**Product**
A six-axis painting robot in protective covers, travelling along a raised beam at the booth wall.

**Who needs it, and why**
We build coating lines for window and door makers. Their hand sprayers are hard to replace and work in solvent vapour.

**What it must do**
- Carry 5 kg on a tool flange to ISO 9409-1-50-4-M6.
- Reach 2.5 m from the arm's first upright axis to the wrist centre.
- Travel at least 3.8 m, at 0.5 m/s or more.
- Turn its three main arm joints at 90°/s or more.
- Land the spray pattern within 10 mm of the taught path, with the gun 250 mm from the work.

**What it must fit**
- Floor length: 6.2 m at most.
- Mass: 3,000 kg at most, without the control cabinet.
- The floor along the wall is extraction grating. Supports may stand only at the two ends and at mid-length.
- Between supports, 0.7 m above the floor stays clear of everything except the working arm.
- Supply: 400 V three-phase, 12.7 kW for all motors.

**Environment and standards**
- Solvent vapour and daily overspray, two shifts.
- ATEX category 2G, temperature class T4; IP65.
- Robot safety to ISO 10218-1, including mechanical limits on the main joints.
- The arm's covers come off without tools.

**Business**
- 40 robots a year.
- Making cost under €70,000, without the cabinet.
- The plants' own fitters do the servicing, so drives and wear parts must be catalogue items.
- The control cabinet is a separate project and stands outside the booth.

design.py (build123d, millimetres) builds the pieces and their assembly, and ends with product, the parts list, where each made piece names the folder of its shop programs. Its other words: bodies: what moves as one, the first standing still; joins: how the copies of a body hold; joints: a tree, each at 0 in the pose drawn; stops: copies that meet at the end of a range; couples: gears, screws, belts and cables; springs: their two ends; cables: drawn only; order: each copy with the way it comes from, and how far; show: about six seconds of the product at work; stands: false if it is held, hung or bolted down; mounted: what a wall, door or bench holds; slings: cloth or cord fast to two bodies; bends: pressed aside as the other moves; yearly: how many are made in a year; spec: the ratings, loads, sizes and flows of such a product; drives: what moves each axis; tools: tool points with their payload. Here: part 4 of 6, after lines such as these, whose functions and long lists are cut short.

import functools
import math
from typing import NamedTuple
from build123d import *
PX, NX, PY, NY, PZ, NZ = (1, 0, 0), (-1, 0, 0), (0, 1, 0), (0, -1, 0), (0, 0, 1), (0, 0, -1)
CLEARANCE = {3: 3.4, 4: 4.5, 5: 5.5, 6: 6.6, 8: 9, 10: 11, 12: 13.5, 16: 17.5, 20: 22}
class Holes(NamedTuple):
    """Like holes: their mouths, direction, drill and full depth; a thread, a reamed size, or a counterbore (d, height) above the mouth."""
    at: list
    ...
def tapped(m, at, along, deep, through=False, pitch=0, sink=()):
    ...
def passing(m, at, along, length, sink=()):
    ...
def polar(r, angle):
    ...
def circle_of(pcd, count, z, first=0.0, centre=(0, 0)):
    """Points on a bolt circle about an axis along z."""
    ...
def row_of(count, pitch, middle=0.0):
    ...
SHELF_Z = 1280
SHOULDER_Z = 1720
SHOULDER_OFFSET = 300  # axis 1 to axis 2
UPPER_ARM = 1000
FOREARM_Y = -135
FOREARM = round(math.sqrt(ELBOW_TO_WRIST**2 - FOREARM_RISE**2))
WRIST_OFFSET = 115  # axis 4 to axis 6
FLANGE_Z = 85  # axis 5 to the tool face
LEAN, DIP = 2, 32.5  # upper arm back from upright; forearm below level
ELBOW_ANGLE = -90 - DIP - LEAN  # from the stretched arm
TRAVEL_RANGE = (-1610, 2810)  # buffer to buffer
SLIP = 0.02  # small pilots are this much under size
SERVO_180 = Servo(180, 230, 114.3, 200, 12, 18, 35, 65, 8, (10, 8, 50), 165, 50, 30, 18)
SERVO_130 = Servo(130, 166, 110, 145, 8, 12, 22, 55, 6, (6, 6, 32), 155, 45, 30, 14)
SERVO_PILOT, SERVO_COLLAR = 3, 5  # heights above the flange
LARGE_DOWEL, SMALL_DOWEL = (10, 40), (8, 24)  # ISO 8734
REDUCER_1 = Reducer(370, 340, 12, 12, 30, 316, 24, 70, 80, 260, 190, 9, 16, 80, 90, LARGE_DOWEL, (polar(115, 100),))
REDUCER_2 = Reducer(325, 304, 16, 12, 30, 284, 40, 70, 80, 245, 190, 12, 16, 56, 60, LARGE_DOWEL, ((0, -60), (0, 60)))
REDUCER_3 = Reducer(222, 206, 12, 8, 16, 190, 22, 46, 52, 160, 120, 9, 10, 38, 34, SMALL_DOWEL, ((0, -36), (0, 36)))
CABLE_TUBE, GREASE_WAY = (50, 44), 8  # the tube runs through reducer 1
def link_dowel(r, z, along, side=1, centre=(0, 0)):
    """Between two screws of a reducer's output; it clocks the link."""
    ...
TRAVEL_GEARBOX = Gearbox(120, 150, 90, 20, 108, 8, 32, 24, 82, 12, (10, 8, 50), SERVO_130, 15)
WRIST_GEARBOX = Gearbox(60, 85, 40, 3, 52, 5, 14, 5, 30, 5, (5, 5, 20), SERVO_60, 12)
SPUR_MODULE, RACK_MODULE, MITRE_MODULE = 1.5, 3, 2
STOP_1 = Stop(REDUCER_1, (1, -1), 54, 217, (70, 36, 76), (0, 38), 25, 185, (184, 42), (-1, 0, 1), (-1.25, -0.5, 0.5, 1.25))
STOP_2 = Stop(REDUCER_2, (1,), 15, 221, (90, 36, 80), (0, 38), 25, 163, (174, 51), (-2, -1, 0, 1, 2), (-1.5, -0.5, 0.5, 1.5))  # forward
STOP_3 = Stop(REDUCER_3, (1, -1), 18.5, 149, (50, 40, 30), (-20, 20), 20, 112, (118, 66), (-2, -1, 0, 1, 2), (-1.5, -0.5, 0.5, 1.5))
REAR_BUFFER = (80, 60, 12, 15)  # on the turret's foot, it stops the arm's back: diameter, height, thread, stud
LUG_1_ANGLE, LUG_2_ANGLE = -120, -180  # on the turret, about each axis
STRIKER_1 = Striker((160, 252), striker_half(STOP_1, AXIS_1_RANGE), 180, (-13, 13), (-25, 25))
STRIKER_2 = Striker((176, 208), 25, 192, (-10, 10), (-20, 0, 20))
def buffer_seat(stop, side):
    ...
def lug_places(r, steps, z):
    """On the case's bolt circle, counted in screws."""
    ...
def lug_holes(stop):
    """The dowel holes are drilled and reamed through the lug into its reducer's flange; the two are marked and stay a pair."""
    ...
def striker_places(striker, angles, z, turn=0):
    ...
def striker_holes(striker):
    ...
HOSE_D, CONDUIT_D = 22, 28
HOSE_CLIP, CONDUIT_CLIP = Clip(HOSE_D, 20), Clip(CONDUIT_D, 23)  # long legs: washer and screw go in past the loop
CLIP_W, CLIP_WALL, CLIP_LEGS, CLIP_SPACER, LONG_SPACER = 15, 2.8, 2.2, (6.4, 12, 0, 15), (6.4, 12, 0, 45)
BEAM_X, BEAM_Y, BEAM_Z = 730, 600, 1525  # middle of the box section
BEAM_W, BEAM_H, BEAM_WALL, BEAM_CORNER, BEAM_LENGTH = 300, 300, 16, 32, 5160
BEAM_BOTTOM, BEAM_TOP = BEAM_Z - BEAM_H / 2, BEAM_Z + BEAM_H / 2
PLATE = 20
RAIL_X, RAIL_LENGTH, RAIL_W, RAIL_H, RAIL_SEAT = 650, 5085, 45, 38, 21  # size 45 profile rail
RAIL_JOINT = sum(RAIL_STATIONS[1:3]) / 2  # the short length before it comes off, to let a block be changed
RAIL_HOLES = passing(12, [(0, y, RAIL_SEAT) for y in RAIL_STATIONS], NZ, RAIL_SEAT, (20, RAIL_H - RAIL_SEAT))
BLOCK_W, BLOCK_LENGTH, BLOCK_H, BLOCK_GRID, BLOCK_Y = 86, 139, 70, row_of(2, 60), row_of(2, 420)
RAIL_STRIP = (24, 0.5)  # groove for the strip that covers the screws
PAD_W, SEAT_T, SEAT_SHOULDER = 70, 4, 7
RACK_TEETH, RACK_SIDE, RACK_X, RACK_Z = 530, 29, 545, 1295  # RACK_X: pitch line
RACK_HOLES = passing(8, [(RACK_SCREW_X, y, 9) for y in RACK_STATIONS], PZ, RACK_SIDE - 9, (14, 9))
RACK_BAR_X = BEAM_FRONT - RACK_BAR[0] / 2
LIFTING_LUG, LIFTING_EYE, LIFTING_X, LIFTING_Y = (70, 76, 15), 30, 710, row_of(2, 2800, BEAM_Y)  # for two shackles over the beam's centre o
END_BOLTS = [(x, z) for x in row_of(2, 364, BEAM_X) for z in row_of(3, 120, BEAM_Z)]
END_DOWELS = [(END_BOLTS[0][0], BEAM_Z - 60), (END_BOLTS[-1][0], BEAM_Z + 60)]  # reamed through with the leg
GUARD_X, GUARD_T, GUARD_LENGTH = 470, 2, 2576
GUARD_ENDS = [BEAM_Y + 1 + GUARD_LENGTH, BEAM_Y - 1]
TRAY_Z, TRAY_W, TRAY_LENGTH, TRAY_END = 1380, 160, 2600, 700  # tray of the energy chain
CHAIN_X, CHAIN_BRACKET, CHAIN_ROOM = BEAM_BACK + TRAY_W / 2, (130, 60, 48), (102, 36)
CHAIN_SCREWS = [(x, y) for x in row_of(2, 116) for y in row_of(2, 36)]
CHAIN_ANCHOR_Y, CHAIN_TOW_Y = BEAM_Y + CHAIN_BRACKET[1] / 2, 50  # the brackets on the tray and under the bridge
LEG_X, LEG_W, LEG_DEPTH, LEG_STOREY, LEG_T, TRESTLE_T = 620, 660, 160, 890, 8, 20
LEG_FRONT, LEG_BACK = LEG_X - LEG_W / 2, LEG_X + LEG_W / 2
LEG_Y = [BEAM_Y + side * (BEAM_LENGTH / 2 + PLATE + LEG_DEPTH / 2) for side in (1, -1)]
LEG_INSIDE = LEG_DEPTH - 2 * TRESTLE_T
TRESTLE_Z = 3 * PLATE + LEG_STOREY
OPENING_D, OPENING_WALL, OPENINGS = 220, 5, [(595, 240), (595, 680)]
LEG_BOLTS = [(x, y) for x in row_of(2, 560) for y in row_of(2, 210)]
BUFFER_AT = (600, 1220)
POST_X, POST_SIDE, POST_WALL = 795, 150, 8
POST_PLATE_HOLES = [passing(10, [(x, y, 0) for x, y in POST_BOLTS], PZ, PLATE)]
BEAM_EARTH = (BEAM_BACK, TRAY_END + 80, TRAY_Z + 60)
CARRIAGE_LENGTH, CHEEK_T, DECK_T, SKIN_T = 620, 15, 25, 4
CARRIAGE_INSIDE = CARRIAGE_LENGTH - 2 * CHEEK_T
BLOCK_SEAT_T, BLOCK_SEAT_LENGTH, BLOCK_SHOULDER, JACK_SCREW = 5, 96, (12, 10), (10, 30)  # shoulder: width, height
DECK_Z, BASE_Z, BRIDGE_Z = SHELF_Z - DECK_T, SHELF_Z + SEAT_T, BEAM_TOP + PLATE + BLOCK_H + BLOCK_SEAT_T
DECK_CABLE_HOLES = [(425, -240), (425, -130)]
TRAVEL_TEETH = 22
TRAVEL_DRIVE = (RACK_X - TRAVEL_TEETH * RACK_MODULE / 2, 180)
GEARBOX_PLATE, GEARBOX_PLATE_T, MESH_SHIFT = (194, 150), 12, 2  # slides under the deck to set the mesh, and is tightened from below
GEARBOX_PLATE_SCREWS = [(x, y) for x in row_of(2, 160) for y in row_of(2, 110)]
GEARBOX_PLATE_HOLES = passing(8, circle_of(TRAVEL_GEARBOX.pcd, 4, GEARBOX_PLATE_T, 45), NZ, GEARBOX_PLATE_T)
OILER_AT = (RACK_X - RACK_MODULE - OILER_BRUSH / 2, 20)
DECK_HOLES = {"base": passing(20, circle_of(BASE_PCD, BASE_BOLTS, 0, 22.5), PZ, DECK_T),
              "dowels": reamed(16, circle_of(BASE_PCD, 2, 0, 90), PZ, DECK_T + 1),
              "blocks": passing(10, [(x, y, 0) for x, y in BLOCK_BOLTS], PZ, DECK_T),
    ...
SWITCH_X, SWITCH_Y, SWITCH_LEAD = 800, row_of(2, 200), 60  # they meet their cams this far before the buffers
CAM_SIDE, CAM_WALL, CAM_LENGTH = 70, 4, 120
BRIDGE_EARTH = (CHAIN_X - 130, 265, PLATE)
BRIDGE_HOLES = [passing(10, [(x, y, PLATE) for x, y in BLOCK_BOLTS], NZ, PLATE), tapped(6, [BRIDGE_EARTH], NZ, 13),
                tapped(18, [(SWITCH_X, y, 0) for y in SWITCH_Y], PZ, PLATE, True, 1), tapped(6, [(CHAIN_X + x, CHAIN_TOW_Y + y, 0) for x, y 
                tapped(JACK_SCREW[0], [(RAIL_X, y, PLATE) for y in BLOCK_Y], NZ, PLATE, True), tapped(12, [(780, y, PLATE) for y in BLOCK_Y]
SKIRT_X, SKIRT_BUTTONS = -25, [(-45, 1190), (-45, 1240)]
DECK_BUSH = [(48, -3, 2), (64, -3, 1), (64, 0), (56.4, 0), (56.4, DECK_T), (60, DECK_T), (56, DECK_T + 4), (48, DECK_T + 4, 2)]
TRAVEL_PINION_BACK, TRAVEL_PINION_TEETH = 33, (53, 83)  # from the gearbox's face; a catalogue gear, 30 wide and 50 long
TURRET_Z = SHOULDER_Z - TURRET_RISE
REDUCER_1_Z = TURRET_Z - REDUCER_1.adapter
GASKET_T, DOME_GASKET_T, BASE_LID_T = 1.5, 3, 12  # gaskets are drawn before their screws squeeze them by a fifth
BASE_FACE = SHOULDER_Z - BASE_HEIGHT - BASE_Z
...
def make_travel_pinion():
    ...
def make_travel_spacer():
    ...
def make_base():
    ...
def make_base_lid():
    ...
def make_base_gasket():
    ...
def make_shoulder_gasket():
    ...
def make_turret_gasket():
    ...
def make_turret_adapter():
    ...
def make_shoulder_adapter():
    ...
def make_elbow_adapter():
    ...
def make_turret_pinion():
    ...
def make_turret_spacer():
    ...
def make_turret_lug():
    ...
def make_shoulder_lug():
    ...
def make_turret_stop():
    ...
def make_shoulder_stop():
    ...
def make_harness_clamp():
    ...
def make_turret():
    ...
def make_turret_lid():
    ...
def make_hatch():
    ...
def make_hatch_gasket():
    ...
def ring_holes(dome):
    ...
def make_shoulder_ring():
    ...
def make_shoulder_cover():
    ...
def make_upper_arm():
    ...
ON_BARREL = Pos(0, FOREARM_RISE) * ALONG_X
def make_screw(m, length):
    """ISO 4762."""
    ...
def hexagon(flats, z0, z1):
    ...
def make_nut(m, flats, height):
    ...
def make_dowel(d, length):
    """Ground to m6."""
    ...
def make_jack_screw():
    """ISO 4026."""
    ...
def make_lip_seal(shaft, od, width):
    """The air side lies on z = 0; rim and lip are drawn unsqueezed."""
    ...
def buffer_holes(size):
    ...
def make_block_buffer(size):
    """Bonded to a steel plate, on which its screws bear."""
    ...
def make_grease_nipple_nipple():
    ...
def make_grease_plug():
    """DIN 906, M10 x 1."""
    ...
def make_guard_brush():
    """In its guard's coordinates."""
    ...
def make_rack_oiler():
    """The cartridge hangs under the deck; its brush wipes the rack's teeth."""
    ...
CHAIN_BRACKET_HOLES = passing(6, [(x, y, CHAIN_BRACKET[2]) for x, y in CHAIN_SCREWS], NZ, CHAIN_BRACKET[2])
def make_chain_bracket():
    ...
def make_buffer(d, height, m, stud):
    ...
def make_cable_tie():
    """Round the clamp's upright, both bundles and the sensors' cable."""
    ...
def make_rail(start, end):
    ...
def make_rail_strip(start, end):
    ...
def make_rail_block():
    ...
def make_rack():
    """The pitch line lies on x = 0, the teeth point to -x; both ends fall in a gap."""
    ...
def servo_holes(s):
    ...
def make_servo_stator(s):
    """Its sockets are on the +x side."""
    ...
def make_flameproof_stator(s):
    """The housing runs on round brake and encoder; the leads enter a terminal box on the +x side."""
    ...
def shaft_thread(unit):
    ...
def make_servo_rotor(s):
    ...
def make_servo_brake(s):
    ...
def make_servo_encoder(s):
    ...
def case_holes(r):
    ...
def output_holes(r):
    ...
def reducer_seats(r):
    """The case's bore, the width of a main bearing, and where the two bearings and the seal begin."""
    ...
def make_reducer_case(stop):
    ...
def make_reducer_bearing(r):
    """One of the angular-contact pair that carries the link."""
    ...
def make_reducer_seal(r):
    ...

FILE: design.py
def make_reducer_output(r):
    """The carrier with its cranks and cycloid discs."""
    seal, back = reducer_seats(r)[3], 1 - r.spigot
    rim = [(r.bore + 1, back), (r.output - 10, back), (r.output - 10, seal + 0.05), (r.output - SLIP, seal + 0.05), (r.output - SLIP, r.face, 1)]
    if r is REDUCER_1:
        (od, bore), collar = CABLE_TUBE, CENTRE_GEAR_Z[0] - 0.1
        middle = [(bore, r.face, 1), (bore, -r.adapter, 1), (od, -r.adapter, 1), (od, collar - 5), (od + 8, collar - 5), (od + 8, collar), (od, collar), (od, 11), (r.bore + 1, 11)]
    else:
        middle = [(0, r.face), (0, r.face - 8), (r.bore + 1, r.face - 8)]
    ways = Holes([(x, y, r.face) for x, y in r.grease_ways], NZ, GREASE_WAY, r.face - back + 1)
    return turned_piece(rim + middle, output_holes(r), link_dowel(r, r.face, NZ), ways)


def make_centre_gear():
    with BuildPart() as gear:
        tip, (back, front), bore = SPUR_MODULE * (CENTRE_TEETH + 2), CENTRE_GEAR_Z, CABLE_TUBE[0] + 0.06
        add(turned([(bore, back), (tip, back), (tip, front), (REDUCER_1.bore, front), (REDUCER_1.bore, 10.9), (bore, 10.9)]))
        spur_teeth(SPUR_MODULE, CENTRE_TEETH, back, front)
    return gear.part


INPUT_NOSE = 20


def make_input_gear(r, s):
    """In its motor's coordinates: keyed on the shaft and drawn on by a screw."""
    end, hole = s.shaft_length + INPUT_NOSE, CLEARANCE[s.end_thread]
    with BuildPart() as gear:
        add(turned([(s.shaft, SERVO_COLLAR, 0.5), (r.bore, SERVO_COLLAR, 1), (r.bore, s.shaft_length + 5, 2), (0.6 * r.bore, s.shaft_length + 5), (0.6 * r.bore, end, 1), (hole, end),
                    (hole, s.shaft_length + 1), (s.shaft, s.shaft_length + 1)]))
        keyway(s.key, s.shaft, SERVO_COLLAR, s.shaft_length)
    return gear.part


def gearbox_holes(g):
    return [tapped(g.screw, circle_of(g.pcd, 4, 0, 45), NZ, 2.2 * g.screw), tapped(g.motor.screw, circle_of(g.motor.pcd, 4, -g.length, 45), PZ, 2.2 * g.motor.screw)]


def make_gearbox_case(g):
    """Face on z = 0, shaft toward +z, motor flange at the rear."""
    s = g.motor
    split = s.shaft_length + 5 - g.length
    with BuildPart() as case:
        add(turned([(0, -g.length), (g.od - 0.5, -g.length), (g.od - 0.5, 0, 0.5), (g.pilot - SLIP, 0), (g.pilot - SLIP, g.pilot_height, 0.5), (0, g.pilot_height)]))
        with BuildSketch(Plane.XY.offset(-g.length)):
            Rectangle(s.side, s.side)
            Circle(s.corners / 2, mode=Mode.INTERSECT)
        extrude(amount=3.4 * s.screw)
        add(turned([(0, -g.length), (s.pilot, -g.length), (s.pilot, 4 - g.length), (s.shaft + 13, 4 - g.length), (s.shaft + 13, split), (0.7 * g.od + 1, split), (0.7 * g.od + 1, -18),
                    (g.shaft + 6.06, -18), (g.shaft + 6.06, g.pilot_height), (0, g.pilot_height)]), mode=Mode.SUBTRACT)
        drill(*gearbox_holes(g))
    return case.part


def make_gearbox_output(g):
    """The planet carrier with its shaft."""
    back = g.motor.shaft_length + 5.05 - g.length
    with BuildPart() as output:
        add(turned([(0, back), (0.7 * g.od, back), (0.7 * g.od, -18.05), (g.shaft + 6, -18.05), (g.shaft + 6, g.collar), (g.shaft, g.collar), (g.shaft, g.shaft_length, 0.5), (0, g.shaft_length)]))
        add(key_shape(g.key, g.shaft, g.shaft_length - 3 - g.key[2] / 2))
        drill(shaft_thread(g))
    return output.part


def make_gearbox_sun(g):
    """The sun gear's hub, in its motor's coordinates."""
    s = g.motor
    with BuildPart() as sun:
        add(turned([(s.shaft, SERVO_COLLAR, 0.5), (s.shaft + 12, SERVO_COLLAR), (s.shaft + 12, s.shaft_length + 4.9), (0, s.shaft_length + 4.9), (0, s.shaft_length + 1), (s.shaft, s.shaft_length + 1)]))
        keyway(s.key, s.shaft, SERVO_COLLAR, s.shaft_length)
    return sun.part


def make_brake_board():
    with BuildPart() as board:
        with BuildSketch():
            Rectangle(*BOARD)
            cut_circles(3.2, BOARD_SCREWS)
        extrude(amount=BOARD_T)
    return board.part


def make_standoff():
    with BuildPart() as standoff:
        add(hexagon(5.5, 0, STANDOFF))
        add(ring(0, 3, -4, 0))
        add(ring(0, 3, STANDOFF - 6, STANDOFF), mode=Mode.SUBTRACT)
    return standoff.part


def make_fitting(thread, stud, flats, height, bore):
    """A gland or push-in fitting: its stud points to -z from the seat."""
    with BuildPart() as fitting:
        add(turned([(0, -stud), (thread, -stud, 0.5), (thread, 0), (flats - 1, 0), (flats - 1, height, 1), (0, height)]))
        add(hexagon(flats, 0, 0.35 * height))
        Hole(bore / 2)
    return fitting.part


def make_gun_fitting():
    """Round, and driven by a hexagon key through its bore."""
    with BuildPart() as fitting:
        add(turned([(0, -7), (10, -7, 0.5), (10, 0), (14, 0), (14, 18, 1), (6, 18), (6, 4), (0, 4)]))
        add(hexagon(4, -7, 4), mode=Mode.SUBTRACT)
    return fitting.part


def make_receptacle(d):
    outline = [(0, -PORT_WALL), (d - 4.5, -PORT_WALL, 0.5), (d - 4.5, 0), (d + 21, 0), (d + 21, RECEPTACLE_FLANGE), (d, RECEPTACLE_FLANGE), (d, RECEPTACLE_HEIGHT, 0.5),
               (d - 4, RECEPTACLE_HEIGHT), (d - 4, RECEPTACLE_FLANGE), (0, RECEPTACLE_FLANGE)]
    with BuildPart() as receptacle:
        add(turned(outline))
        with Locations((0, d / 2 - 2, RECEPTACLE_FLANGE)):
            Box(2, 2, RECEPTACLE_HEIGHT - RECEPTACLE_FLANGE - 1, align=ON_FLOOR)  # key
        drill(receptacle_holes(d))
    return receptacle.part


def make_flange_gland(name):
    """It stays on its cable, whose plugs go in through the port."""
    d, bore = RECEPTACLES[name], GLANDS[name] + 0.5
    with BuildPart() as gland:
        add(turned([(bore, -PORT_WALL, 2), (d - 4.5, -PORT_WALL, 0.5), (d - 4.5, 0), (d + 21, 0), (d + 21, RECEPTACLE_FLANGE), (d - 8, RECEPTACLE_FLANGE), (d - 8, GLAND_LENGTH, 3), (bore, GLAND_LENGTH)]))
        add(hexagon(d - 4, PORT_POCKET + 1, GLAND_LENGTH - 5))
        add(ring(0, bore, 0, GLAND_LENGTH), mode=Mode.SUBTRACT)
        drill(receptacle_holes(d))
    return gland.part


def make_plug_strip(plugs):
    """Drawn with its plugs in."""
    (width, height), (outlet, *places) = STRIP_BODY, strip_places(plugs)
    with BuildPart() as strip:
        Box((plugs + 3) * STRIP_PITCH, width, STRIP_FOOT, align=ON_FLOOR)
        Box((plugs + 1) * STRIP_PITCH, width, height, align=ON_FLOOR)
        with Locations((outlet, 0, height)):
            Box(*STRIP_PLUG[:2], 2, mode=Mode.SUBTRACT)
        with Locations(*[(x, 0, height) for x in places]):
            Box(*STRIP_PLUG, align=ON_FLOOR)
            with Locations((0, STRIP_PLUG[1] / 2)):
                Box(4, 3, 8, align=ON_FLOOR)  # latch
        drill(strip_holes(plugs))
    return strip.part


def make_vent(thread, stud, flats, height):
    """An exhaust valve: the air passes its sensors inside the cover, and blows out sideways under its cap."""
    with BuildPart() as vent:
        add(make_fitting(thread, stud, flats, height, 0.7 * thread))
        end = -stud - VENT_SENSOR
        add(turned([(0, end), (thread - 2, end, 0.5), (thread - 2, -stud), (0.7 * thread, -stud), (0.7 * thread, end + 3), (0, end + 3)]))
        add(ring(0, flats - 3, height - 1, height))
        with Locations((0, 0, end + 4)), PolarLocations(thread / 2, 4, 45):
            Box(0.6 * thread, 0.35 * thread, VENT_SENSOR - 5, align=ON_FLOOR, mode=Mode.SUBTRACT)
        with Locations((0, 0, 0.4 * height)), PolarLocations(flats / 2, 4, 45):
            Box(0.7 * flats, 0.35 * thread, 0.4 * height, align=ON_FLOOR, mode=Mode.SUBTRACT)
    return vent.part


LOOM_D, ELBOW_BEND, ELBOW_RISE, ELBOW_PIPE, ELBOW_SOCKET = 18, 56, 8, (30, 24), 25  # the bend's centre line is over three diameters of the loom
ELBOW_OUTLET = Pos(ELBOW_BEND, 0, ELBOW_RISE + ELBOW_BEND) * ALONG_X
ELBOW_FITTING_HOLES = passing(4, [(0, y, 4) for y in GLAND_SCREWS], NZ, 4)


def make_conduit_elbow():
    od, bore = ELBOW_PIPE
    with BuildPart() as elbow:
        add(turned([(bore, 0), (49, 0), (49, 4), (od, 4), (od, ELBOW_RISE), (bore, ELBOW_RISE)]))
        with BuildSketch(Plane.XY.offset(ELBOW_RISE)):
            Circle(od / 2)
            Circle(bore / 2, mode=Mode.SUBTRACT)
        revolve(axis=Axis((ELBOW_BEND, 0, ELBOW_RISE), PY), revolution_arc=90)
        add(ELBOW_OUTLET * turned([(bore, 0), (33, 0, 1), (33, ELBOW_SOCKET, 0.5), (CONDUIT_D + 0.5, ELBOW_SOCKET, 1), (CONDUIT_D + 0.5, 3), (bore, 3)]))
        drill(ELBOW_FITTING_HOLES)
    return elbow.part


UNIT_FOOT_HOLES = passing(4, [(x, 0, 4) for x in VALVE_SCREWS], NZ, 4)


def make_purge_valve():
    with BuildPart() as valve:
        Box(56, 30, 4, align=ON_FLOOR)
        Box(32, 30, 40, align=ON_FLOOR)
        add(ring(0, 28, 40, 76))  # coil
        add(Pos(0, 0, 24) * ALONG_X * ring(0, 10, -16, 16), mode=Mode.SUBTRACT)
        drill(UNIT_FOOT_HOLES)
    return valve.part


def make_pressure_switch():
    with BuildPart() as switch:
        Box(56, 36, 4, align=ON_FLOOR)
        add(turned([(0, 4), (34, 4), (34, 36, 3), (14, 36), (14, 48), (0, 48)]))
        add(ring(0, 4, 0, 12), mode=Mode.SUBTRACT)
        drill(UNIT_FOOT_HOLES)
    return switch.part


def make_limit_switch():
    """Inductive, M18 x 1; it looks along +z."""
    with BuildPart() as switch:
        add(turned([(0, -40), (12, -40), (12, -28), (18, -28), (18, 22, 1), (0, 22)]))
        add(hexagon(24, 0, 4))
    return switch.part


EARTH_HOLE = 6.4  # hole in the palm
EARTH_B = 11  # palm width
EARTH_T = 2.0  # palm thickness
EARTH_L = 26  # length overall
EARTH_TUBE = 6.8  # tube diameter
EARTH_INNER = 4.8  # tube bore
EARTH_BARREL = 9  # tube length for the crimp


def make_earth_lug():
    end = EARTH_L - EARTH_B / 2
    with BuildPart() as lug:
        with BuildSketch():
            Circle(EARTH_B / 2)
            with Locations((EARTH_B / 4, 0)):
                Rectangle(EARTH_B / 2 + 0.2, EARTH_B)
            Circle(EARTH_HOLE / 2, mode=Mode.SUBTRACT)
        extrude(amount=EARTH_T)
        with BuildSketch(Plane.YZ.offset(EARTH_B / 2)):  # the flat palm opens into the tube
            with Locations((0, EARTH_T / 2)):
                RectangleRounded(EARTH_B, EARTH_T, 0.2 * EARTH_T)
        with BuildSketch(Plane.YZ.offset(end - EARTH_BARREL)):
            with Locations((0, EARTH_TUBE / 2)):
                RectangleRounded(EARTH_TUBE, EARTH_TUBE, EARTH_TUBE / 2 - 0.02)  # as good as round
        loft()
        with BuildSketch(Plane.YZ.offset(end - EARTH_BARREL)):
            with Locations((0, EARTH_TUBE / 2)):
                Circle(EARTH_TUBE / 2)
        extrude(amount=EARTH_BARREL)
        with BuildSketch(Plane.YZ.offset(end)):
            with Locations((0, EARTH_TUBE / 2)):
                Circle(EARTH_INNER / 2)
        extrude(amount=-EARTH_BARREL, mode=Mode.SUBTRACT)
        with Locations((end - EARTH_BARREL + 1.3, 0, EARTH_TUBE)):
            Cylinder(0.8, EARTH_TUBE, mode=Mode.SUBTRACT)  # to see that the wire is home
    return lug.part


GUN_AXIS, GUN_BODY, GUN_CYLINDER, GUN_FLOOR, PISTON_Z, NEEDLE_LIFT = -7, (112, GUN_PLATE_FRONT), 26, 97, 107, 2
NOZZLE_Z = GUN_PLATE_FRONT + 17
ON_GUN = Pos(GUN_AXIS, 0)
AIR_MOUTHS = [(GUN_AXIS, y, GUN_PLATE_FRONT) for y in row_of(2, 22)]


def passage(a, b, d):
    way = Vector(b) - a
    return Holes([a], tuple(way.normalized()), d, way.length + d / 2)

def make_spray_gun():
    ends = [AIR_MOUTHS[0], (GUN_AXIS - 2, 0, GUN_PORT_Z + 2), (GUN_AXIS - 7, 6, GUN_BODY[0]), AIR_MOUTHS[1]]
    depths = [18, 6, 6, 18]
    with BuildPart() as gun:
        with BuildSketch(Plane.XY.offset(GUN_BODY[0])) as section:
            with Locations((GUN_AXIS, 0)):
                Rectangle(2 * (GUN_AXIS - GUN_SEAT), GUN_W - 4)
            fillet(section.vertices().group_by(Axis.X)[-1], 16)
        extrude(amount=GUN_BODY[1] - GUN_BODY[0])
        with Locations((GUN_SEAT, 0, GUN_BODY[0])):
            Box(14, GUN_W - 4, 12, align=(Align.MIN, Align.CENTER, Align.MAX))  # foot for the rear screws
        add(ON_GUN * turned([(0, GUN_FLOOR - 3), (34, GUN_FLOOR - 3, 3), (34, GUN_BODY[0]), (0, GUN_BODY[0])]))  # spring cap
        add(ON_GUN * turned([(0, GUN_FLOOR), (GUN_CYLINDER, GUN_FLOOR), (GUN_CYLINDER, GUN_BODY[0]), (3.04, GUN_BODY[0]), (3.04, GUN_PORT_Z - 1), (6, GUN_PORT_Z - 1), (6, GUN_BODY[1]),
                             (0, GUN_BODY[1])]), mode=Mode.SUBTRACT)  # air cylinder, packing, paint chamber
        drill(GUN_THREADS)
        for y, depth, end in zip(GUN_PORTS, depths, ends):
            drill(Holes([(GUN_SEAT, y, GUN_PORT_Z)], PX, 4, depth), passage((GUN_SEAT + depth - 2, y, GUN_PORT_Z), end, 3))
    return gun.part


def make_gun_needle():
    """With its piston; trigger air lifts it off the nozzle's cone."""
    tail, piston = GUN_FLOOR + NEEDLE_LIFT, GUN_CYLINDER - 0.06
    return turned([(0, tail), (8, tail), (8, PISTON_Z), (piston, PISTON_Z), (piston, PISTON_Z + 3), (3, PISTON_Z + 3), (3, NOZZLE_Z - 3), (0.9, NOZZLE_Z - 1.6), (0, NOZZLE_Z - 1.6)])


def make_gun_spring():
    wire, length = 1.6, PISTON_Z - GUN_FLOOR
    with BuildPart() as spring:
        with BuildLine() as coil:
            Helix((length - wire) / 3, length - wire, 9, (0, 0, GUN_FLOOR + wire / 2))
        with BuildSketch(Plane(origin=coil.line @ 0, z_dir=coil.line % 0)):
            Circle(wire / 2)
        sweep(is_frenet=True)
    return spring.part


def make_air_cap():
    front = GUN_BODY[1]
    with BuildPart() as cap:
        add(ON_GUN * turned([(6, front), (36, front), (36, front + 13, 2), (22, front + 13), (6, NOZZLE_Z), (1.5, NOZZLE_Z), (1.5, NOZZLE_Z - 2), (6, NOZZLE_Z - 5)]))
        with Locations(*[(GUN_AXIS + x, 0, front + 13) for x in row_of(2, 22)]):
            Box(6, 9, 10, align=ON_FLOOR)  # fan horns
        drill(*[passage((x, y, z - 1), (x, y / 3, NOZZLE_Z), 2) for x, y, z in AIR_MOUTHS])
    return cap.part


# ================================================================ places
def seats(frame, holes):
    """Where the screws of a hole pattern sit."""
    return [frame * toward(p, -Vector(holes.along)) for p in holes.at]


def upright(y):
    """For a plate drawn in x and height: its underside lies at y, and it is thick toward -y."""
    return Pos(0, y, 0) * Rot(90, 0, 0)


def direction(frame, way):
    return (frame * Pos(*way)).position - frame.position


def heading(frame, way):
    """The angle about the frame's z at which a direction points."""
    return math.degrees(math.atan2(way.dot(direction(frame, PY)), way.dot(direction(frame, PX))))


def meshing(angle, wheel_turn, wheel_teeth, pinion_teeth):
    """The turn at which a pinion that stands at angle meshes with its wheel."""
    return angle + 180 + (180 + (angle - wheel_turn) * wheel_teeth) / pinion_teeth


def mitre_mate(frame, axis, teeth):
    """The place of the mitre gear, with its hub along axis, that meshes with the one at frame."""
    return toward(frame.position, axis, direction(frame, PZ)) * Rot(0, 0, heading(frame, axis) + 180 / teeth)


def key_pair(frame, key, d, z):
    return [frame * Rot(0, 0, angle) * toward((d / 2 - KEY_DEPTH[key[0]], 0, z), PX, PZ) for angle in KEY_PAIR]


def lift(z):
    return Pos(0, 0, z)


FLIP = Rot(180, 0, 0)
RAILS = [Pos(RAIL_X, BEAM_Y, BEAM_TOP + PLATE), Pos(RAIL_X, BEAM_Y, BEAM_BOTTOM - PLATE) * Rot(0, 180, 0)]
RAIL_BEDS = [at * Rot(0, 0, 180) for at in RAILS]  # the overhanging arm draws the upper rail forward and pushes the lower one back, each against its shoulder
BLOCK_SEATS = [at * Pos(0, y - BEAM_Y, BLOCK_H) for at in RAILS for y in BLOCK_Y]
RAIL_STRIPS = [at * lift(RAIL_H - RAIL_STRIP[1]) for at in RAILS]
RACK = Pos(RACK_X, BEAM_Y, RACK_Z)
GUARDS = [upright(y) for y in GUARD_ENDS]
LEGS = list(zip(LEG_Y, (-1, 1)))  # y, and the side that faces the beam
BEAM_WASHERS, BEAM_DOWELS = ([toward((x, BEAM_Y - side * BEAM_LENGTH / 2, z), (0, way * side, 0)) for _, side in LEGS for x, z in places] for way, places in ((1, END_BOLTS), (-1, END_DOWELS)))
CHAIN_BRACKETS = [Pos(CHAIN_X, CHAIN_ANCHOR_Y, TRAY_Z + GUARD_T), Pos(CHAIN_X, CHAIN_TOW_Y, BRIDGE_Z) * FLIP]
DECK, BASE, BASE_LID, TURRET = lift(DECK_Z), lift(BASE_Z), lift(BASE_Z + BASE_FACE), lift(TURRET_Z)
TRAVEL_PLATE = Pos(*TRAVEL_DRIVE, DECK_Z - GEARBOX_PLATE_T)
TRAVEL_BOX = TRAVEL_PLATE * Rot(0, 0, -90)
TRAVEL_OUT = TRAVEL_PLATE * Rot(0, 0, math.degrees((BEAM_Y - TRAVEL_DRIVE[1]) / (TRAVEL_TEETH * RACK_MODULE / 2)))
TRAVEL_MOTOR = TRAVEL_BOX * lift(-TRAVEL_GEARBOX.length)
JOINT_1 = lift(REDUCER_1_Z) * FLIP
MOTOR_1 = JOINT_1 * Pos(0, MOTOR_1_OFFSET, -REDUCER_1.adapter) * Rot(0, 0, -90)
ROTOR_1 = MOTOR_1 * Rot(0, 0, 90 + meshing(90, 0, CENTRE_TEETH, PINION_1_TEETH))
SHOULDER = toward((-SHOULDER_OFFSET, 0, SHOULDER_Z), PY, PZ)
JOINT_2 = SHOULDER * lift(REDUCER_2_Y)
MOTOR_2 = JOINT_2 * lift(-REDUCER_2.adapter - ADAPTER_SPIGOT) * Rot(0, 0, 90)
TURRET_WINDOW = TURRET * Pos(WINDOW_AT[0], 0, WINDOW_AT[1]) * upright(WINDOW_Y + GASKET_T + TURRET_LID_T)
SHOULDER_DOME = SHOULDER * lift(SHOULDER_RIM_Y - DOME_GASKET_T - SHOULDER_COVER.height)
ARM = SHOULDER * Rot(0, 0, LEAN)
HEAD = ARM * Pos(UPPER_ARM, 0, FOREARM_Y) * Rot(0, 0, ELBOW_ANGLE)
JOINT_3 = HEAD * lift(REDUCER_3_T)
MOTOR_3 = JOINT_3 * lift(-REDUCER_3.adapter - ADAPTER_SPIGOT) * Rot(0, 0, 180)
ELBOW_LID = HEAD * lift(DRUM_NEAR - GASKET_T) * FLIP
HEAD_GLAND = HEAD * toward(HEAD_PORT.at[0], -Vector(HEAD_PORT.along), polar(1, GLAND_ANGLE - 90)) * Rot(0, 0, GLAND_TURN)
FORE = HEAD * ON_BARREL
HEAD_DOME = FORE * lift(HEAD_BACK - DOME_GASKET_T - HEAD_COVER.height)
SHOULDER_RING, HEAD_RING = (at * lift(dome.height - DOME_T - DOME_RING_T) for at, dome in ((SHOULDER_DOME, SHOULDER_COVER), (HEAD_DOME, HEAD_COVER)))
WRIST = FORE * lift(FOREARM)
TILT = WRIST * ALONG_Y
HAND = WRIST * Pos(0, WRIST_OFFSET, 0) * Rot(0, DIP, 0)
TOOL = HAND * lift(FLANGE_Z)
TILT_GEAR = HAND * Pos(0, -WRIST_OFFSET, 0) * ALONG_Y
DRIVE_GEAR = mitre_mate(TILT_GEAR, direction(WRIST, NZ), LARGE_MITRE.teeth)
IDLER_OUT = mitre_mate(HAND, direction(HAND, NY), SMALL_MITRE.teeth)
IDLER_IN = IDLER_OUT * lift(WRIST_OFFSET) * FLIP
ROLL_GEAR = mitre_mate(IDLER_IN, direction(WRIST, NZ), SMALL_MITRE.teeth)
ROLL_MITRES = [ROLL_GEAR, IDLER_IN, IDLER_OUT, HAND]
SHAFTS = {4: FORE, 5: DRIVE_GEAR * lift(FOREARM) * FLIP, 6: ROLL_GEAR * lift(FOREARM) * FLIP}
MIDDLE_ENDS = [SHAFTS[5] * lift(MIDDLE_BACK), DRIVE_GEAR * lift(-MIDDLE_FRONT)]
SMALL_ENDS = [SHAFTS[6] * lift(INNER_BACK), *[at * lift(-INNER_FRONT) for at in ROLL_MITRES]]  # the five keyed shaft ends of axis 6
WRIST_BOXES = [FORE * Pos(*PINION_CENTRES[axis], MOTOR_PLATE_Z) * Rot(0, 0, stage.angle + 180) for axis, stage in STAGES.items()]
WRIST_MOTORS = [at * lift(-WRIST_GEARBOX.length) for at in WRIST_BOXES]
PINIONS = {axis: FORE * Pos(*PINION_CENTRES[axis]) * Rot(0, 0, meshing(stage.angle, heading(FORE, direction(SHAFTS[axis], PX)), stage.wheel, stage.pinion)) for axis, stage in STAGES.items()}
MEDIUM_MOTORS = [MOTOR_1, MOTOR_3]
LARGE_BEARINGS = [FORE * lift(REAR_BEARING_Z), WRIST * lift(FRONT_BEARING_Z), *[TILT * lift(y) for y in TILT_BEARINGS]]
MIDDLE_BEARINGS = [FORE * lift(OUTER_SEAT), WRIST * lift(SPINDLE_SEAT - MIDDLE_BEARING[2])]
SMALL_BEARINGS = [PINIONS[axis] * lift(PINION_FLOORS[axis]) for axis in STAGES]
BOARDS = [TURRET_WINDOW * Pos(*TURRET_BOARD_AT, TURRET_LID_T + STANDOFF), ELBOW_LID * lift(ELBOW_CAP_FLOOR - STANDOFF) * FLIP]
WRIST_LID, HAND_LID = TILT * lift(WRIST_CAP_Y) * FLIP, HAND * lift(HAND_BACK) * FLIP
PURGE_UNITS = [BASE_LID * Pos(*at, BASE_LID_T) for at in (VALVE_AT, PRESSURE_SWITCH_AT)]
TURRET_GLAND = TURRET * toward(TURRET_PORT.at[0], NZ, PY)
VENTS = [TURRET_WINDOW * Pos(*TURRET_VENT_AT) * FLIP, HEAD_DOME * FLIP]
CLAMPS = [BASE * lift(BASE_ROOF) * FLIP, TURRET]
PORTS = {name: BASE * seat for name, seat in PORT_SEATS.items()}
STRIPS = {**{name: (BASE_LID * at, BASE_PLUGS) for name, at in BASE_STRIPS.items()}, "turret": (TURRET_WINDOW * TURRET_STRIP, ARM_PLUGS), "head": (ELBOW_LID * HEAD_STRIP, ARM_PLUGS)}
LIMIT_SWITCHES = seats(lift(BRIDGE_Z), BRIDGE_HOLES[2])
CAMS = [TRAVEL_RANGE[0] + SWITCH_Y[0] + SWITCH_LEAD - CAM_LENGTH, TRAVEL_RANGE[1] + SWITCH_Y[1] - SWITCH_LEAD]
SKIRT_WASHERS = [toward((x, side * (CARRIAGE_LENGTH / 2 + CLOTH_T + EASE), z), (0, side, 0)) for side in (1, -1) for x, z in SKIRT_BUTTONS]
EARTH_STUDS = [toward(BEAM_EARTH, PX, NY), lift(BRIDGE_Z) * Pos(*BRIDGE_EARTH), TURRET * toward((-CLAMP_SCREW_X, 0, 0), PZ, NX), JOINT_3 * toward(ELBOW_EARTH.at[0], NZ, PY),
               TURRET * toward(TURRET_HOLES["earth"].at[0], NZ, NX), ARM * toward(ARM_HOLES["earth"].at[0], PZ, NX),
               FORE * toward(GEARCASE_HOLES["earth"].at[0], -Vector(GEARCASE_HOLES["earth"].along), PZ), TOOL * toward(GUN_PLATE_HOLES["earth"].at[0], NX, NZ)]
GUN = TOOL * ON_GUN
ARM_CLOTH = Pos(0, ARM_PARTING, 0)
STOPS, CASES = (STOP_1, STOP_2, STOP_3), [JOINT_1 * Rot(0, 0, -LUG_1_ANGLE), JOINT_2 * Rot(0, 0, LUG_2_ANGLE), JOINT_3 * Rot(0, 0, 180)]
CASE_1, CASE_2, CASE_3 = (seats(at, case_holes(stop.reducer))[stop.screws[-1] + 1:stop.screws[0]] for at, stop in zip(CASES, STOPS))
LUGS = [at * lift(stop.reducer.flange) for at, stop in zip(CASES, STOPS)]
BUFFERS = [[at * buffer_seat(stop, side) for side in stop.sides] for at, stop in zip(LUGS, STOPS)]
STRIKERS = [(BASE * lift(BASE_TOP) * Rot(0, 0, STOP_1_ANGLE), STRIKER_1), (ARM * lift(LOWER_FACE) * Rot(0, 0, STOP_2_ANGLE) * FLIP, STRIKER_2)]
LINK_DOWELS = seats(BASE, BASE_HOLES["link dowel"]) + seats(ARM, ARM_HOLES["shoulder dowel"]) + seats(ARM, ARM_HOLES["elbow dowel"])
LUG_DOWELS = [[at * Pos(*p) for p in lug_places(stop.reducer, stop.dowels, 0)] for at, stop in zip(LUGS, STOPS)]
JOINT_DOWELS = [at for lug, (block, striker), link in zip(LUG_DOWELS, STRIKERS, LINK_DOWELS) for at in (*lug, *[block * Pos(*p) for p in striker_places(striker, striker.dowels, 0)], link)]
GREASE_PORTS = [seat for frame, holes in ((BASE, BASE_HOLES["grease"]), (JOINT_1, ADAPTER_1_HOLES["grease"]), (ARM, ARM_HOLES["shoulder grease"]), (ARM, ARM_HOLES["elbow grease"]),
                                          (FORE, GEARCASE_HOLES["grease in"]), (FORE, GEARCASE_HOLES["grease out"])) for seat in seats(frame, holes)]  # inlet and outlet in turn
CLIP_SPACERS = [TURRET * toward(TURRET_HOLES["clips"].at[0], NZ, NX), *[ARM * toward(ARM_HOLES[f"{end} conduit clip"].at[0], PZ, PY) for end in ("lower", "upper")],
                FORE * toward(GEARCASE_HOLES["clip"].at[0], -Vector(GEARCASE_HOLES["clip"].along), PZ) * Rot(0, 0, -90), TURRET * toward(TURRET_HOLES["clips"].at[1], NZ, NX)]
HATCH_CLIP = HATCH_SCREWS[3]
CLIPS = [CLIP_SPACERS[0] * lift(LONG_SPACER[3]), *[at * lift(CLIP_SPACER[3]) for at in CLIP_SPACERS[1:]],
         *[ARM * toward(ARM_HOLES[f"{end} hose clip"].at[0], PZ, PY) for end in ("lower", "upper")],
         FORE * CONE_CLIP.location * Rot(0, 0, 30), TURRET * HATCH * Pos(*HATCH_CLIP, HATCH_GASKET_T + HATCH_T) * Rot(0, 0, 135),
         TOOL * toward((HOSE_CLIP.offset, HOLDER_Y, HOLDER_CLIP_Z), NY, PX)]  # four for the conduit, then six for the hose
LOCK_WASHER = (6.4, 11, 0, 0.7)
WASHER_5, WASHER_6, WASHER_12, END_WASHER = (5.3, 15, 0, 1.2), (6.4, 30, 0, 3), (13, 40, 0, 6), (5.3, 20, 0, 2)
PLAIN_WASHER = {6: (6.4, 12, 0, 1.6), 12: (13, 24, 0, 2.5), 16: (17, 30, 0, 3)}  # ISO 7089
CLIP_SCREWS = [at * lift(CLIP_LEGS + PLAIN_WASHER[6][3]) for at in CLIPS]

if __name__ == "__main__":
    def at_each(places, piece):
        return [place * piece for place in places]

    assembly = Compound(children=[
        *at_each([Pos(LEG_X, y, z) for y in LEG_Y for z in (0, PLATE + LEG_STOREY, TRESTLE_Z - PLATE)], make_leg_plate()),  # Leg plate
        *at_each([upright(y + s) for y in LEG_Y for s in (LEG_INSIDE / 2 + LEG_T, -LEG_INSIDE / 2)], make_riser_face()),  # Riser face
        *at_each([Pos(x, y, z) * ALONG_X for y in LEG_Y for x, z in ((LEG_FRONT, PLATE), (LEG_BACK - LEG_T, PLATE), (LEG_BACK - LEG_T, TRESTLE_Z))], make_leg_side()),  # Leg side
        *at_each([upright(y + LEG_INSIDE / 2) * Pos(*at) for y in LEG_Y for at in OPENINGS], make_riser_tube()),  # Riser tube
        *at_each([upright(y + side * (LEG_INSIDE + TRESTLE_T) / 2 + TRESTLE_T / 2) for y, side in LEGS], make_trestle_face()),  # Trestle face
        *at_each([upright(y - side * (LEG_INSIDE + LEG_T) / 2 + LEG_T / 2) for y, side in LEGS], make_trestle_back()),  # Trestle back
        *at_each([upright(y + LEG_INSIDE / 2) for y in LEG_Y], make_trestle_rim()),  # Trestle rim
        *at_each([Pos(LEG_X + dx, y + dy, TRESTLE_Z) for y in LEG_Y for dx, dy in LEG_BOLTS], make_screw(16, 60)),  # Leg screw
        *at_each([Pos(LEG_X + dx, y + dy, PLATE + LEG_STOREY - 14.8) for y in LEG_Y for dx, dy in LEG_BOLTS], make_nut(16, 24, 14.8)),  # Leg nut
        Pos(POST_X, BEAM_Y, PLATE) * make_post(),  # Post-1
        *at_each([Pos(POST_X, BEAM_Y, z) for z in (0, BEAM_BOTTOM - PLATE)], make_post_plate()),  # Post plate
        *at_each(seats(Pos(POST_X, BEAM_Y, BEAM_BOTTOM - PLATE), POST_PLATE_HOLES[0]), make_screw(10, 30)),  # Post screw
        Pos(BEAM_X, BEAM_Y, BEAM_Z) * make_beam(),  # Beam-1
        *at_each([upright(BEAM_Y + BEAM_LENGTH / 2 + PLATE), upright(BEAM_Y - BEAM_LENGTH / 2)], make_end_plate()),  # End plate
        *at_each(BEAM_WASHERS, ring(*PLAIN_WASHER[16])),  # Beam washer
        *at_each([at * lift(PLAIN_WASHER[16][3]) for at in BEAM_WASHERS], make_screw(16, 45)),  # Beam screw
        *at_each(BEAM_DOWELS, make_dowel(16, 40)),  # Beam dowel
        *at_each([Pos(SWITCH_X, y, BEAM_TOP + CAM_SIDE / 2) * ALONG_Y for y in CAMS], make_switch_cam()),  # Switch cam
        *at_each([Pos(LIFTING_X - LIFTING_LUG[2] / 2, y, BEAM_TOP) * ALONG_X for y in LIFTING_Y], make_lifting_lug()),  # Lifting lug
        *at_each([at * lift(-PLATE) for at in RAILS], make_rail_pad()),  # Rail pad
        Pos(RACK_BAR_X, BEAM_Y, RACK_Z + RACK_SIDE + SEAT_T) * make_rack_bar(),  # Rack bar-1
        *at_each(RAIL_BEDS, make_rail_seat()),  # Rail seat
        RACK * lift(RACK_SIDE) * FLIP * make_rack_seat(),  # Rack seat-1
        *at_each([seat * FLIP * lift(GUARD_T) for at in GUARDS for seat in seats(at, GUARD_HOLES)], make_guard_post()),  # Guard post
        *at_each(GUARDS, make_guard()),  # Guard
        *at_each([seat for at in GUARDS for seat in seats(at, GUARD_HOLES)], make_screw(8, 120)),  # Guard screw
        *at_each(GUARDS, make_guard_brush()),  # Guard brush
        upright(TRAY_END) * make_chain_tray(),  # Chain tray-1
        *at_each(seats(upright(TRAY_END), TRAY_HOLES), make_screw(6, 12)),  # Tray screw
        *at_each(CHAIN_BRACKETS, make_chain_bracket()),  # Chain bracket
        *at_each([seat for at in CHAIN_BRACKETS for seat in seats(at, CHAIN_BRACKET_HOLES)], make_screw(6, 60)),  # Chain screw
        *at_each([CHAIN_BRACKETS[0] * Pos(*at, -GUARD_T) * FLIP for at in CHAIN_SCREWS], make_nut(6, 10, 5.2)),  # Chain nut
        *at_each(RAILS, make_rail(RAIL_JOINT, RAIL_LENGTH / 2)),  # Rail
        *at_each(RAILS, make_rail(-RAIL_LENGTH / 2, RAIL_JOINT)),  # Rail end
        *at_each([seat for at in RAILS for seat in seats(at, RAIL_HOLES)], make_screw(12, 40)),  # Rail screw
        *at_each(RAIL_STRIPS, make_rail_strip(RAIL_JOINT, RAIL_LENGTH / 2)),  # Rail strip
        *at_each(RAIL_STRIPS, make_rail_strip(-RAIL_LENGTH / 2, RAIL_JOINT)),  # End strip
        RACK * make_rack(),  # Rack-1
        *at_each(seats(RACK, RACK_HOLES), make_screw(8, 40)),  # Rack screw
        *at_each([toward((BUFFER_AT[0], y + side * LEG_DEPTH / 2, BUFFER_AT[1]), (0, side, 0)) for y, side in LEGS], make_buffer(75, 80, 12, 15)),  # Travel buffer

        *at_each([at * Pos(0, y - BEAM_Y) * Rot(0, 0, 180 * (y < 0)) for at in RAILS for y in BLOCK_Y], make_rail_block()),  # Rail block
        *at_each(BLOCK_SEATS, make_block_seat()),  # Block seat
        *at_each([at * lift(JACK_SCREW[1]) for at in BLOCK_SEATS], make_jack_screw()),  # Jack screw
        lift(SHELF_Z) * make_base_seat(),  # Base seat-1
        DECK * make_deck(),  # Deck-1
        *at_each([DECK * Pos(*at) for at in DECK_CABLE_HOLES], turned(DECK_BUSH)),  # Deck grommet

        *at_each([upright(CARRIAGE_LENGTH / 2), upright(-CARRIAGE_INSIDE / 2)], make_cheek()),  # Cheek
        lift(BRIDGE_Z) * make_bridge(),  # Bridge-1
        upright(CARRIAGE_INSIDE / 2) * make_carriage_skin(),  # Carriage skin-1
        *at_each(seats(lift(BRIDGE_Z), BRIDGE_HOLES[0]), make_screw(10, 40)),  # Bridge screw
        *at_each(seats(DECK, DECK_HOLES["blocks"]), make_screw(10, 45)),  # Deck screw
        *at_each(EARTH_STUDS, make_earth_lug()),  # Earth lug
        *at_each([at * lift(EARTH_T) for at in EARTH_STUDS], ring(*LOCK_WASHER)),  # Earth washer
        *at_each([at * lift(EARTH_T + LOCK_WASHER[3]) for at in EARTH_STUDS], make_screw(6, 12)),  # Earth screw
        *at_each(LIMIT_SWITCHES, make_limit_switch()),  # Limit switch
        DECK * Pos(*OILER_AT) * make_rack_oiler(),  # Rack oiler-1
        TRAVEL_PLATE * make_gearbox_plate(),  # Gearbox plate-1
        *at_each([TRAVEL_PLATE * Pos(*at) * FLIP for at in GEARBOX_PLATE_SCREWS], ring(*PLAIN_WASHER[12])),  # Gearbox plate washer
        *at_each([TRAVEL_PLATE * Pos(*at, -PLAIN_WASHER[12][3]) * FLIP for at in GEARBOX_PLATE_SCREWS], make_screw(12, 35)),  # Gearbox plate screw
        TRAVEL_BOX * make_gearbox_case(TRAVEL_GEARBOX),  # Travel gearbox-1
        TRAVEL_OUT * make_gearbox_output(TRAVEL_GEARBOX),  # Travel gearbox output-1
        TRAVEL_MOTOR * make_gearbox_sun(TRAVEL_GEARBOX),  # Travel gearbox sun-1
        *at_each(seats(TRAVEL_PLATE, GEARBOX_PLATE_HOLES), make_screw(8, 25)),  # Travel gearbox screw
        TRAVEL_OUT * make_travel_spacer(),  # Travel spacer-1
        TRAVEL_OUT * make_travel_pinion(),  # Travel pinion-1
        TRAVEL_OUT * lift(TRAVEL_PINION_TEETH[1]) * ring(*WASHER_12),  # Travel pinion washer-1
        TRAVEL_OUT * lift(TRAVEL_PINION_TEETH[1] + WASHER_12[3]) * make_screw(12, 30),  # Travel pinion screw-1
        TRAVEL_MOTOR * make_flameproof_stator(SERVO_130),  # Flameproof stator-1
        TRAVEL_MOTOR * make_servo_rotor(SERVO_130),  # Flameproof rotor-1
        TRAVEL_MOTOR * make_servo_brake(SERVO_130),  # Flameproof brake-1
        TRAVEL_MOTOR * make_servo_encoder(SERVO_130),  # Flameproof encoder-1
        *at_each(MEDIUM_MOTORS, make_servo_stator(SERVO_130)),  # Medium stator
        *at_each([ROTOR_1, MOTOR_3], make_servo_rotor(SERVO_130)),  # Medium rotor
        *at_each(MEDIUM_MOTORS, make_servo_brake(SERVO_130)),  # Medium brake
        *at_each(MEDIUM_MOTORS, make_servo_encoder(SERVO_130)),  # Medium encoder
        *at_each([seat for at in (TRAVEL_MOTOR, *MEDIUM_MOTORS) for seat in seats(at, servo_holes(SERVO_130))], make_screw(8, 20)),  # Medium motor screw

        BASE * make_base(),  # Base-1
        *at_each(seats(DECK, DECK_HOLES["base"]), make_screw(20, 60)),  # Base screw
        *at_each([BASE * Pos(*p) * lift(-24) for p in BASE_HOLES["dowels"].at], make_dowel(16, 40)),  # Base dowel
        BASE_LID * make_base_lid(),  # Base lid-1
        BASE_LID * lift(BASE_LID_T) * make_base_gasket(),  # Base gasket-1
        *at_each(seats(BASE_LID, BASE_LID_HOLES["rim"]), make_screw(6, 25)),  # Base lid screw
        PURGE_UNITS[0] * make_purge_valve(),  # Purge valve-1
        PURGE_UNITS[1] * make_pressure_switch(),  # Pressure switch-1
        *at_each([seat for at in PURGE_UNITS for seat in seats(at, UNIT_FOOT_HOLES)], make_screw(4, 10)),  # Valve screw
        STRIPS["power"][0] * make_plug_strip(BASE_PLUGS),  # Power connector-1
        STRIPS["signal"][0] * make_plug_strip(BASE_PLUGS),  # Signal connector-1
        *at_each([STRIPS[name][0] for name in ("turret", "head")], make_plug_strip(ARM_PLUGS)),  # Arm connector
        *at_each([seat for at, plugs in STRIPS.values() for seat in seats(at, strip_holes(plugs))], make_screw(4, 10)),  # Strip screw
        PORTS["power"] * make_flange_gland("power"),  # Power gland-1
        PORTS["signal"] * make_flange_gland("signal"),  # Signal gland-1
        PORTS["sensor"] * make_receptacle(RECEPTACLES["sensor"]),  # Sensor connector-1
        *at_each([seat for name, d in RECEPTACLES.items() for seat in seats(PORTS[name], receptacle_holes(d))], make_screw(4, 10)),  # Connector screw
        *at_each([at * upright(CLAMP_W / 2) for at in CLAMPS], make_harness_clamp()),  # Harness clamp
        *at_each([at * Pos(CLAMP_SCREW_X, 0, CLAMP_T) for at in CLAMPS], make_screw(6, 10)),  # Clamp screw
        *at_each([at * lift(28) for at in CLAMPS], make_cable_tie()),  # Cable tie
        PORTS["air"] * make_fitting(16, 10, 19, 18, 10),  # Purge fitting-1
        CASES[0] * make_reducer_case(STOP_1),  # Turret reducer case-1
        JOINT_1 * make_reducer_output(REDUCER_1),  # Turret reducer output-1
        *at_each([JOINT_1 * lift(z) for z in reducer_seats(REDUCER_1)[2]], make_reducer_bearing(REDUCER_1)),  # Turret reducer bearing
        JOINT_1 * lift(reducer_seats(REDUCER_1)[3] + 9) * FLIP * make_reducer_seal(REDUCER_1),  # Turret reducer seal-1
        JOINT_1 * make_centre_gear(),  # Centre gear-1
        *at_each([BASE * Pos(x, y, BASE_ROOF) * FLIP for x, y, _ in BASE_HOLES["output"].at], make_screw(16, 55)),  # Turret output screw
        *at_each(CASE_1, make_screw(12, 140)),  # Turret case screw
        *at_each(seats(LUGS[0], lug_holes(STOP_1)["case"]), make_screw(12, 160)),  # Turret lug screw
        LUGS[0] * make_turret_lug(),  # Turret lug-1
        LUGS[1] * make_shoulder_lug(),  # Shoulder lug-1
        *at_each(BUFFERS[0], make_block_buffer(STOP_1.buffer)),  # Stop buffer
        *at_each(BUFFERS[1], make_block_buffer(STOP_2.buffer)),  # Shoulder buffer
        *at_each(BUFFERS[2], make_block_buffer(STOP_3.buffer)),  # Elbow buffer
        TURRET * REAR_SEAT.location * make_buffer(*REAR_BUFFER),  # Rear buffer-1
        *at_each([seat for places, stop in zip(BUFFERS, STOPS) for at in places for seat in seats(at, buffer_holes(stop.buffer))], make_screw(5, 12)),  # Buffer screw
        STRIKERS[0][0] * make_turret_stop(),  # Turret stop-1
        STRIKERS[1][0] * make_shoulder_stop(),  # Shoulder stop-1
        *at_each([seat for at, striker in STRIKERS for seat in seats(at, striker_holes(striker)[0])], make_screw(12, 30)),  # Stop screw
        *at_each([at * lift(-LARGE_DOWEL[1] / 2) for at in JOINT_DOWELS], make_dowel(*LARGE_DOWEL)),  # Joint dowel
        *at_each([at * lift(-SMALL_DOWEL[1] / 2) for at in (*LUG_DOWELS[2], LINK_DOWELS[2])], make_dowel(*SMALL_DOWEL)),  # Elbow dowel
        JOINT_1 * make_turret_adapter(),  # Turret adapter-1
        JOINT_1 * lift(-REDUCER_1.adapter) * make_lip_seal(*TUBE_SEAL),  # Cable tube seal-1
        *at_each([TURRET * Pos(*p) * lift(-12) for p in TURRET_HOLES["dowels"].at], make_dowel(10, 24)),  # Turret dowel
        ROTOR_1 * make_turret_spacer(),  # Turret spacer-1
        ROTOR_1 * make_turret_pinion(),  # Turret pinion-1
        ROTOR_1 * lift(PINION_1_FACE[1]) * ring(*WASHER_6),  # Turret pinion washer-1
        ROTOR_1 * lift(PINION_1_FACE[1] + WASHER_6[3]) * make_screw(6, 16),  # Turret pinion screw-1

        TURRET * make_turret(),  # Turret-1
        TURRET_WINDOW * make_turret_lid(),  # Turret lid-1
        TURRET_WINDOW * lift(TURRET_LID_T) * make_turret_gasket(),  # Turret gasket-1
        *at_each([TURRET_WINDOW * Pos(*at) * FLIP for at in LID_SCREWS], make_screw(6, 20)),  # Turret lid screw
        TURRET * HATCH * make_hatch_gasket(),  # Hatch gasket-1
        TURRET * HATCH * lift(HATCH_GASKET_T) * make_hatch(),  # Hatch-1
        *at_each([TURRET * HATCH * Pos(*at, HATCH_GASKET_T + HATCH_T) for at in HATCH_SCREWS if at != HATCH_CLIP], make_screw(6, 16)),  # Hatch screw
        VENTS[0] * make_vent(TURRET_VENT, VENT_STUDS[0], 38, 14),  # Turret vent-1
        VENTS[0] * lift(-TURRET_LID_T - 4) * make_nut(TURRET_VENT, 36, 4),  # Turret vent nut-1
        *at_each(BOARDS, make_brake_board()),  # Brake board
        *at_each([at * Pos(x, y, -STANDOFF) for at in BOARDS for x, y in BOARD_SCREWS], make_standoff()),  # Standoff
        *at_each([at * Pos(x, y, BOARD_T) for at in BOARDS for x, y in BOARD_SCREWS], make_screw(3, 6)),  # Board screw
        JOINT_2 * make_shoulder_adapter(),  # Shoulder adapter-1
        CASES[1] * make_reducer_case(STOP_2),  # Shoulder reducer case-1
        ARM * lift(REDUCER_2_Y) * make_reducer_output(REDUCER_2),  # Shoulder reducer output-1
        *at_each([JOINT_2 * lift(z) for z in reducer_seats(REDUCER_2)[2]], make_reducer_bearing(REDUCER_2)),  # Shoulder reducer bearing
        JOINT_2 * lift(reducer_seats(REDUCER_2)[3] + 9) * FLIP * make_reducer_seal(REDUCER_2),  # Shoulder reducer seal-1
        MOTOR_2 * make_input_gear(REDUCER_2, SERVO_180),  # Shoulder input gear-1
        MOTOR_2 * lift(SERVO_180.shaft_length + INPUT_NOSE) * make_screw(8, 35),  # Shoulder input screw-1
        *at_each(CASE_2, make_screw(12, 110)),  # Shoulder case screw
        *at_each(seats(LUGS[1], lug_holes(STOP_2)["case"]), make_screw(12, 130)),  # Shoulder lug screw
        MOTOR_2 * make_servo_stator(SERVO_180),  # Large stator-1
        MOTOR_2 * make_servo_rotor(SERVO_180),  # Large rotor-1
        MOTOR_2 * make_servo_brake(SERVO_180),  # Large brake-1
        MOTOR_2 * make_servo_encoder(SERVO_180),  # Large encoder-1
        *at_each(seats(MOTOR_2, servo_holes(SERVO_180)), make_screw(12, 40)),  # Large motor screw
        SHOULDER_DOME * make_shoulder_cover(),  # Shoulder cover-1
        SHOULDER_DOME * lift(SHOULDER_COVER.height) * make_shoulder_gasket(),  # Shoulder gasket-1
        SHOULDER_RING * make_shoulder_ring(),  # Shoulder ring-1
        *at_each(seats(SHOULDER_RING, ring_holes(SHOULDER_COVER)), make_screw(6, 20)),  # Shoulder cover screw

        ARM * make_upper_arm(),  # Upper arm-1
        *at_each(seats(ARM, ARM_HOLES["shoulder"]), make_screw(16, 50)),  # Shoulder output screw
        *at_each(seats(ARM, ARM_HOLES["elbow"]), make_screw(10, 35)),  # Elbow output screw
        *at_each(GREASE_PORTS[::2], make_grease_nipple_nipple()),  # Grease nipple
        *at_each(GREASE_PORTS[1::2], make_grease_plug()),  # Grease plug
        JOINT_3 * make_elbow_adapter(),  # Elbow adapter-1
        CASES[2] * make_reducer_case(STOP_3),  # Elbow reducer case-1
        JOINT_3 * Rot(0, 0, -ELBOW_ANGLE) * make_reducer_output(REDUCER_3),  # Elbow reducer output-1
        *at_each([JOINT_3 * lift(z) for z in reducer_seats(REDUCER_3)[2]], make_reducer_bearing(REDUCER_3)),  # Elbow reducer bearing
        JOINT_3 * lift(reducer_seats(REDUCER_3)[3] + 9) * FLIP * make_reducer_seal(REDUCER_3),  # Elbow reducer seal-1
        MOTOR_3 * make_input_gear(REDUCER_3, SERVO_130),  # Elbow input gear-1
        MOTOR_3 * lift(SERVO_130.shaft_length + INPUT_NOSE) * make_screw(6, 30),  # Elbow input screw-1
        *at_each(CASE_3, make_screw(8, 65)),  # Elbow case screw
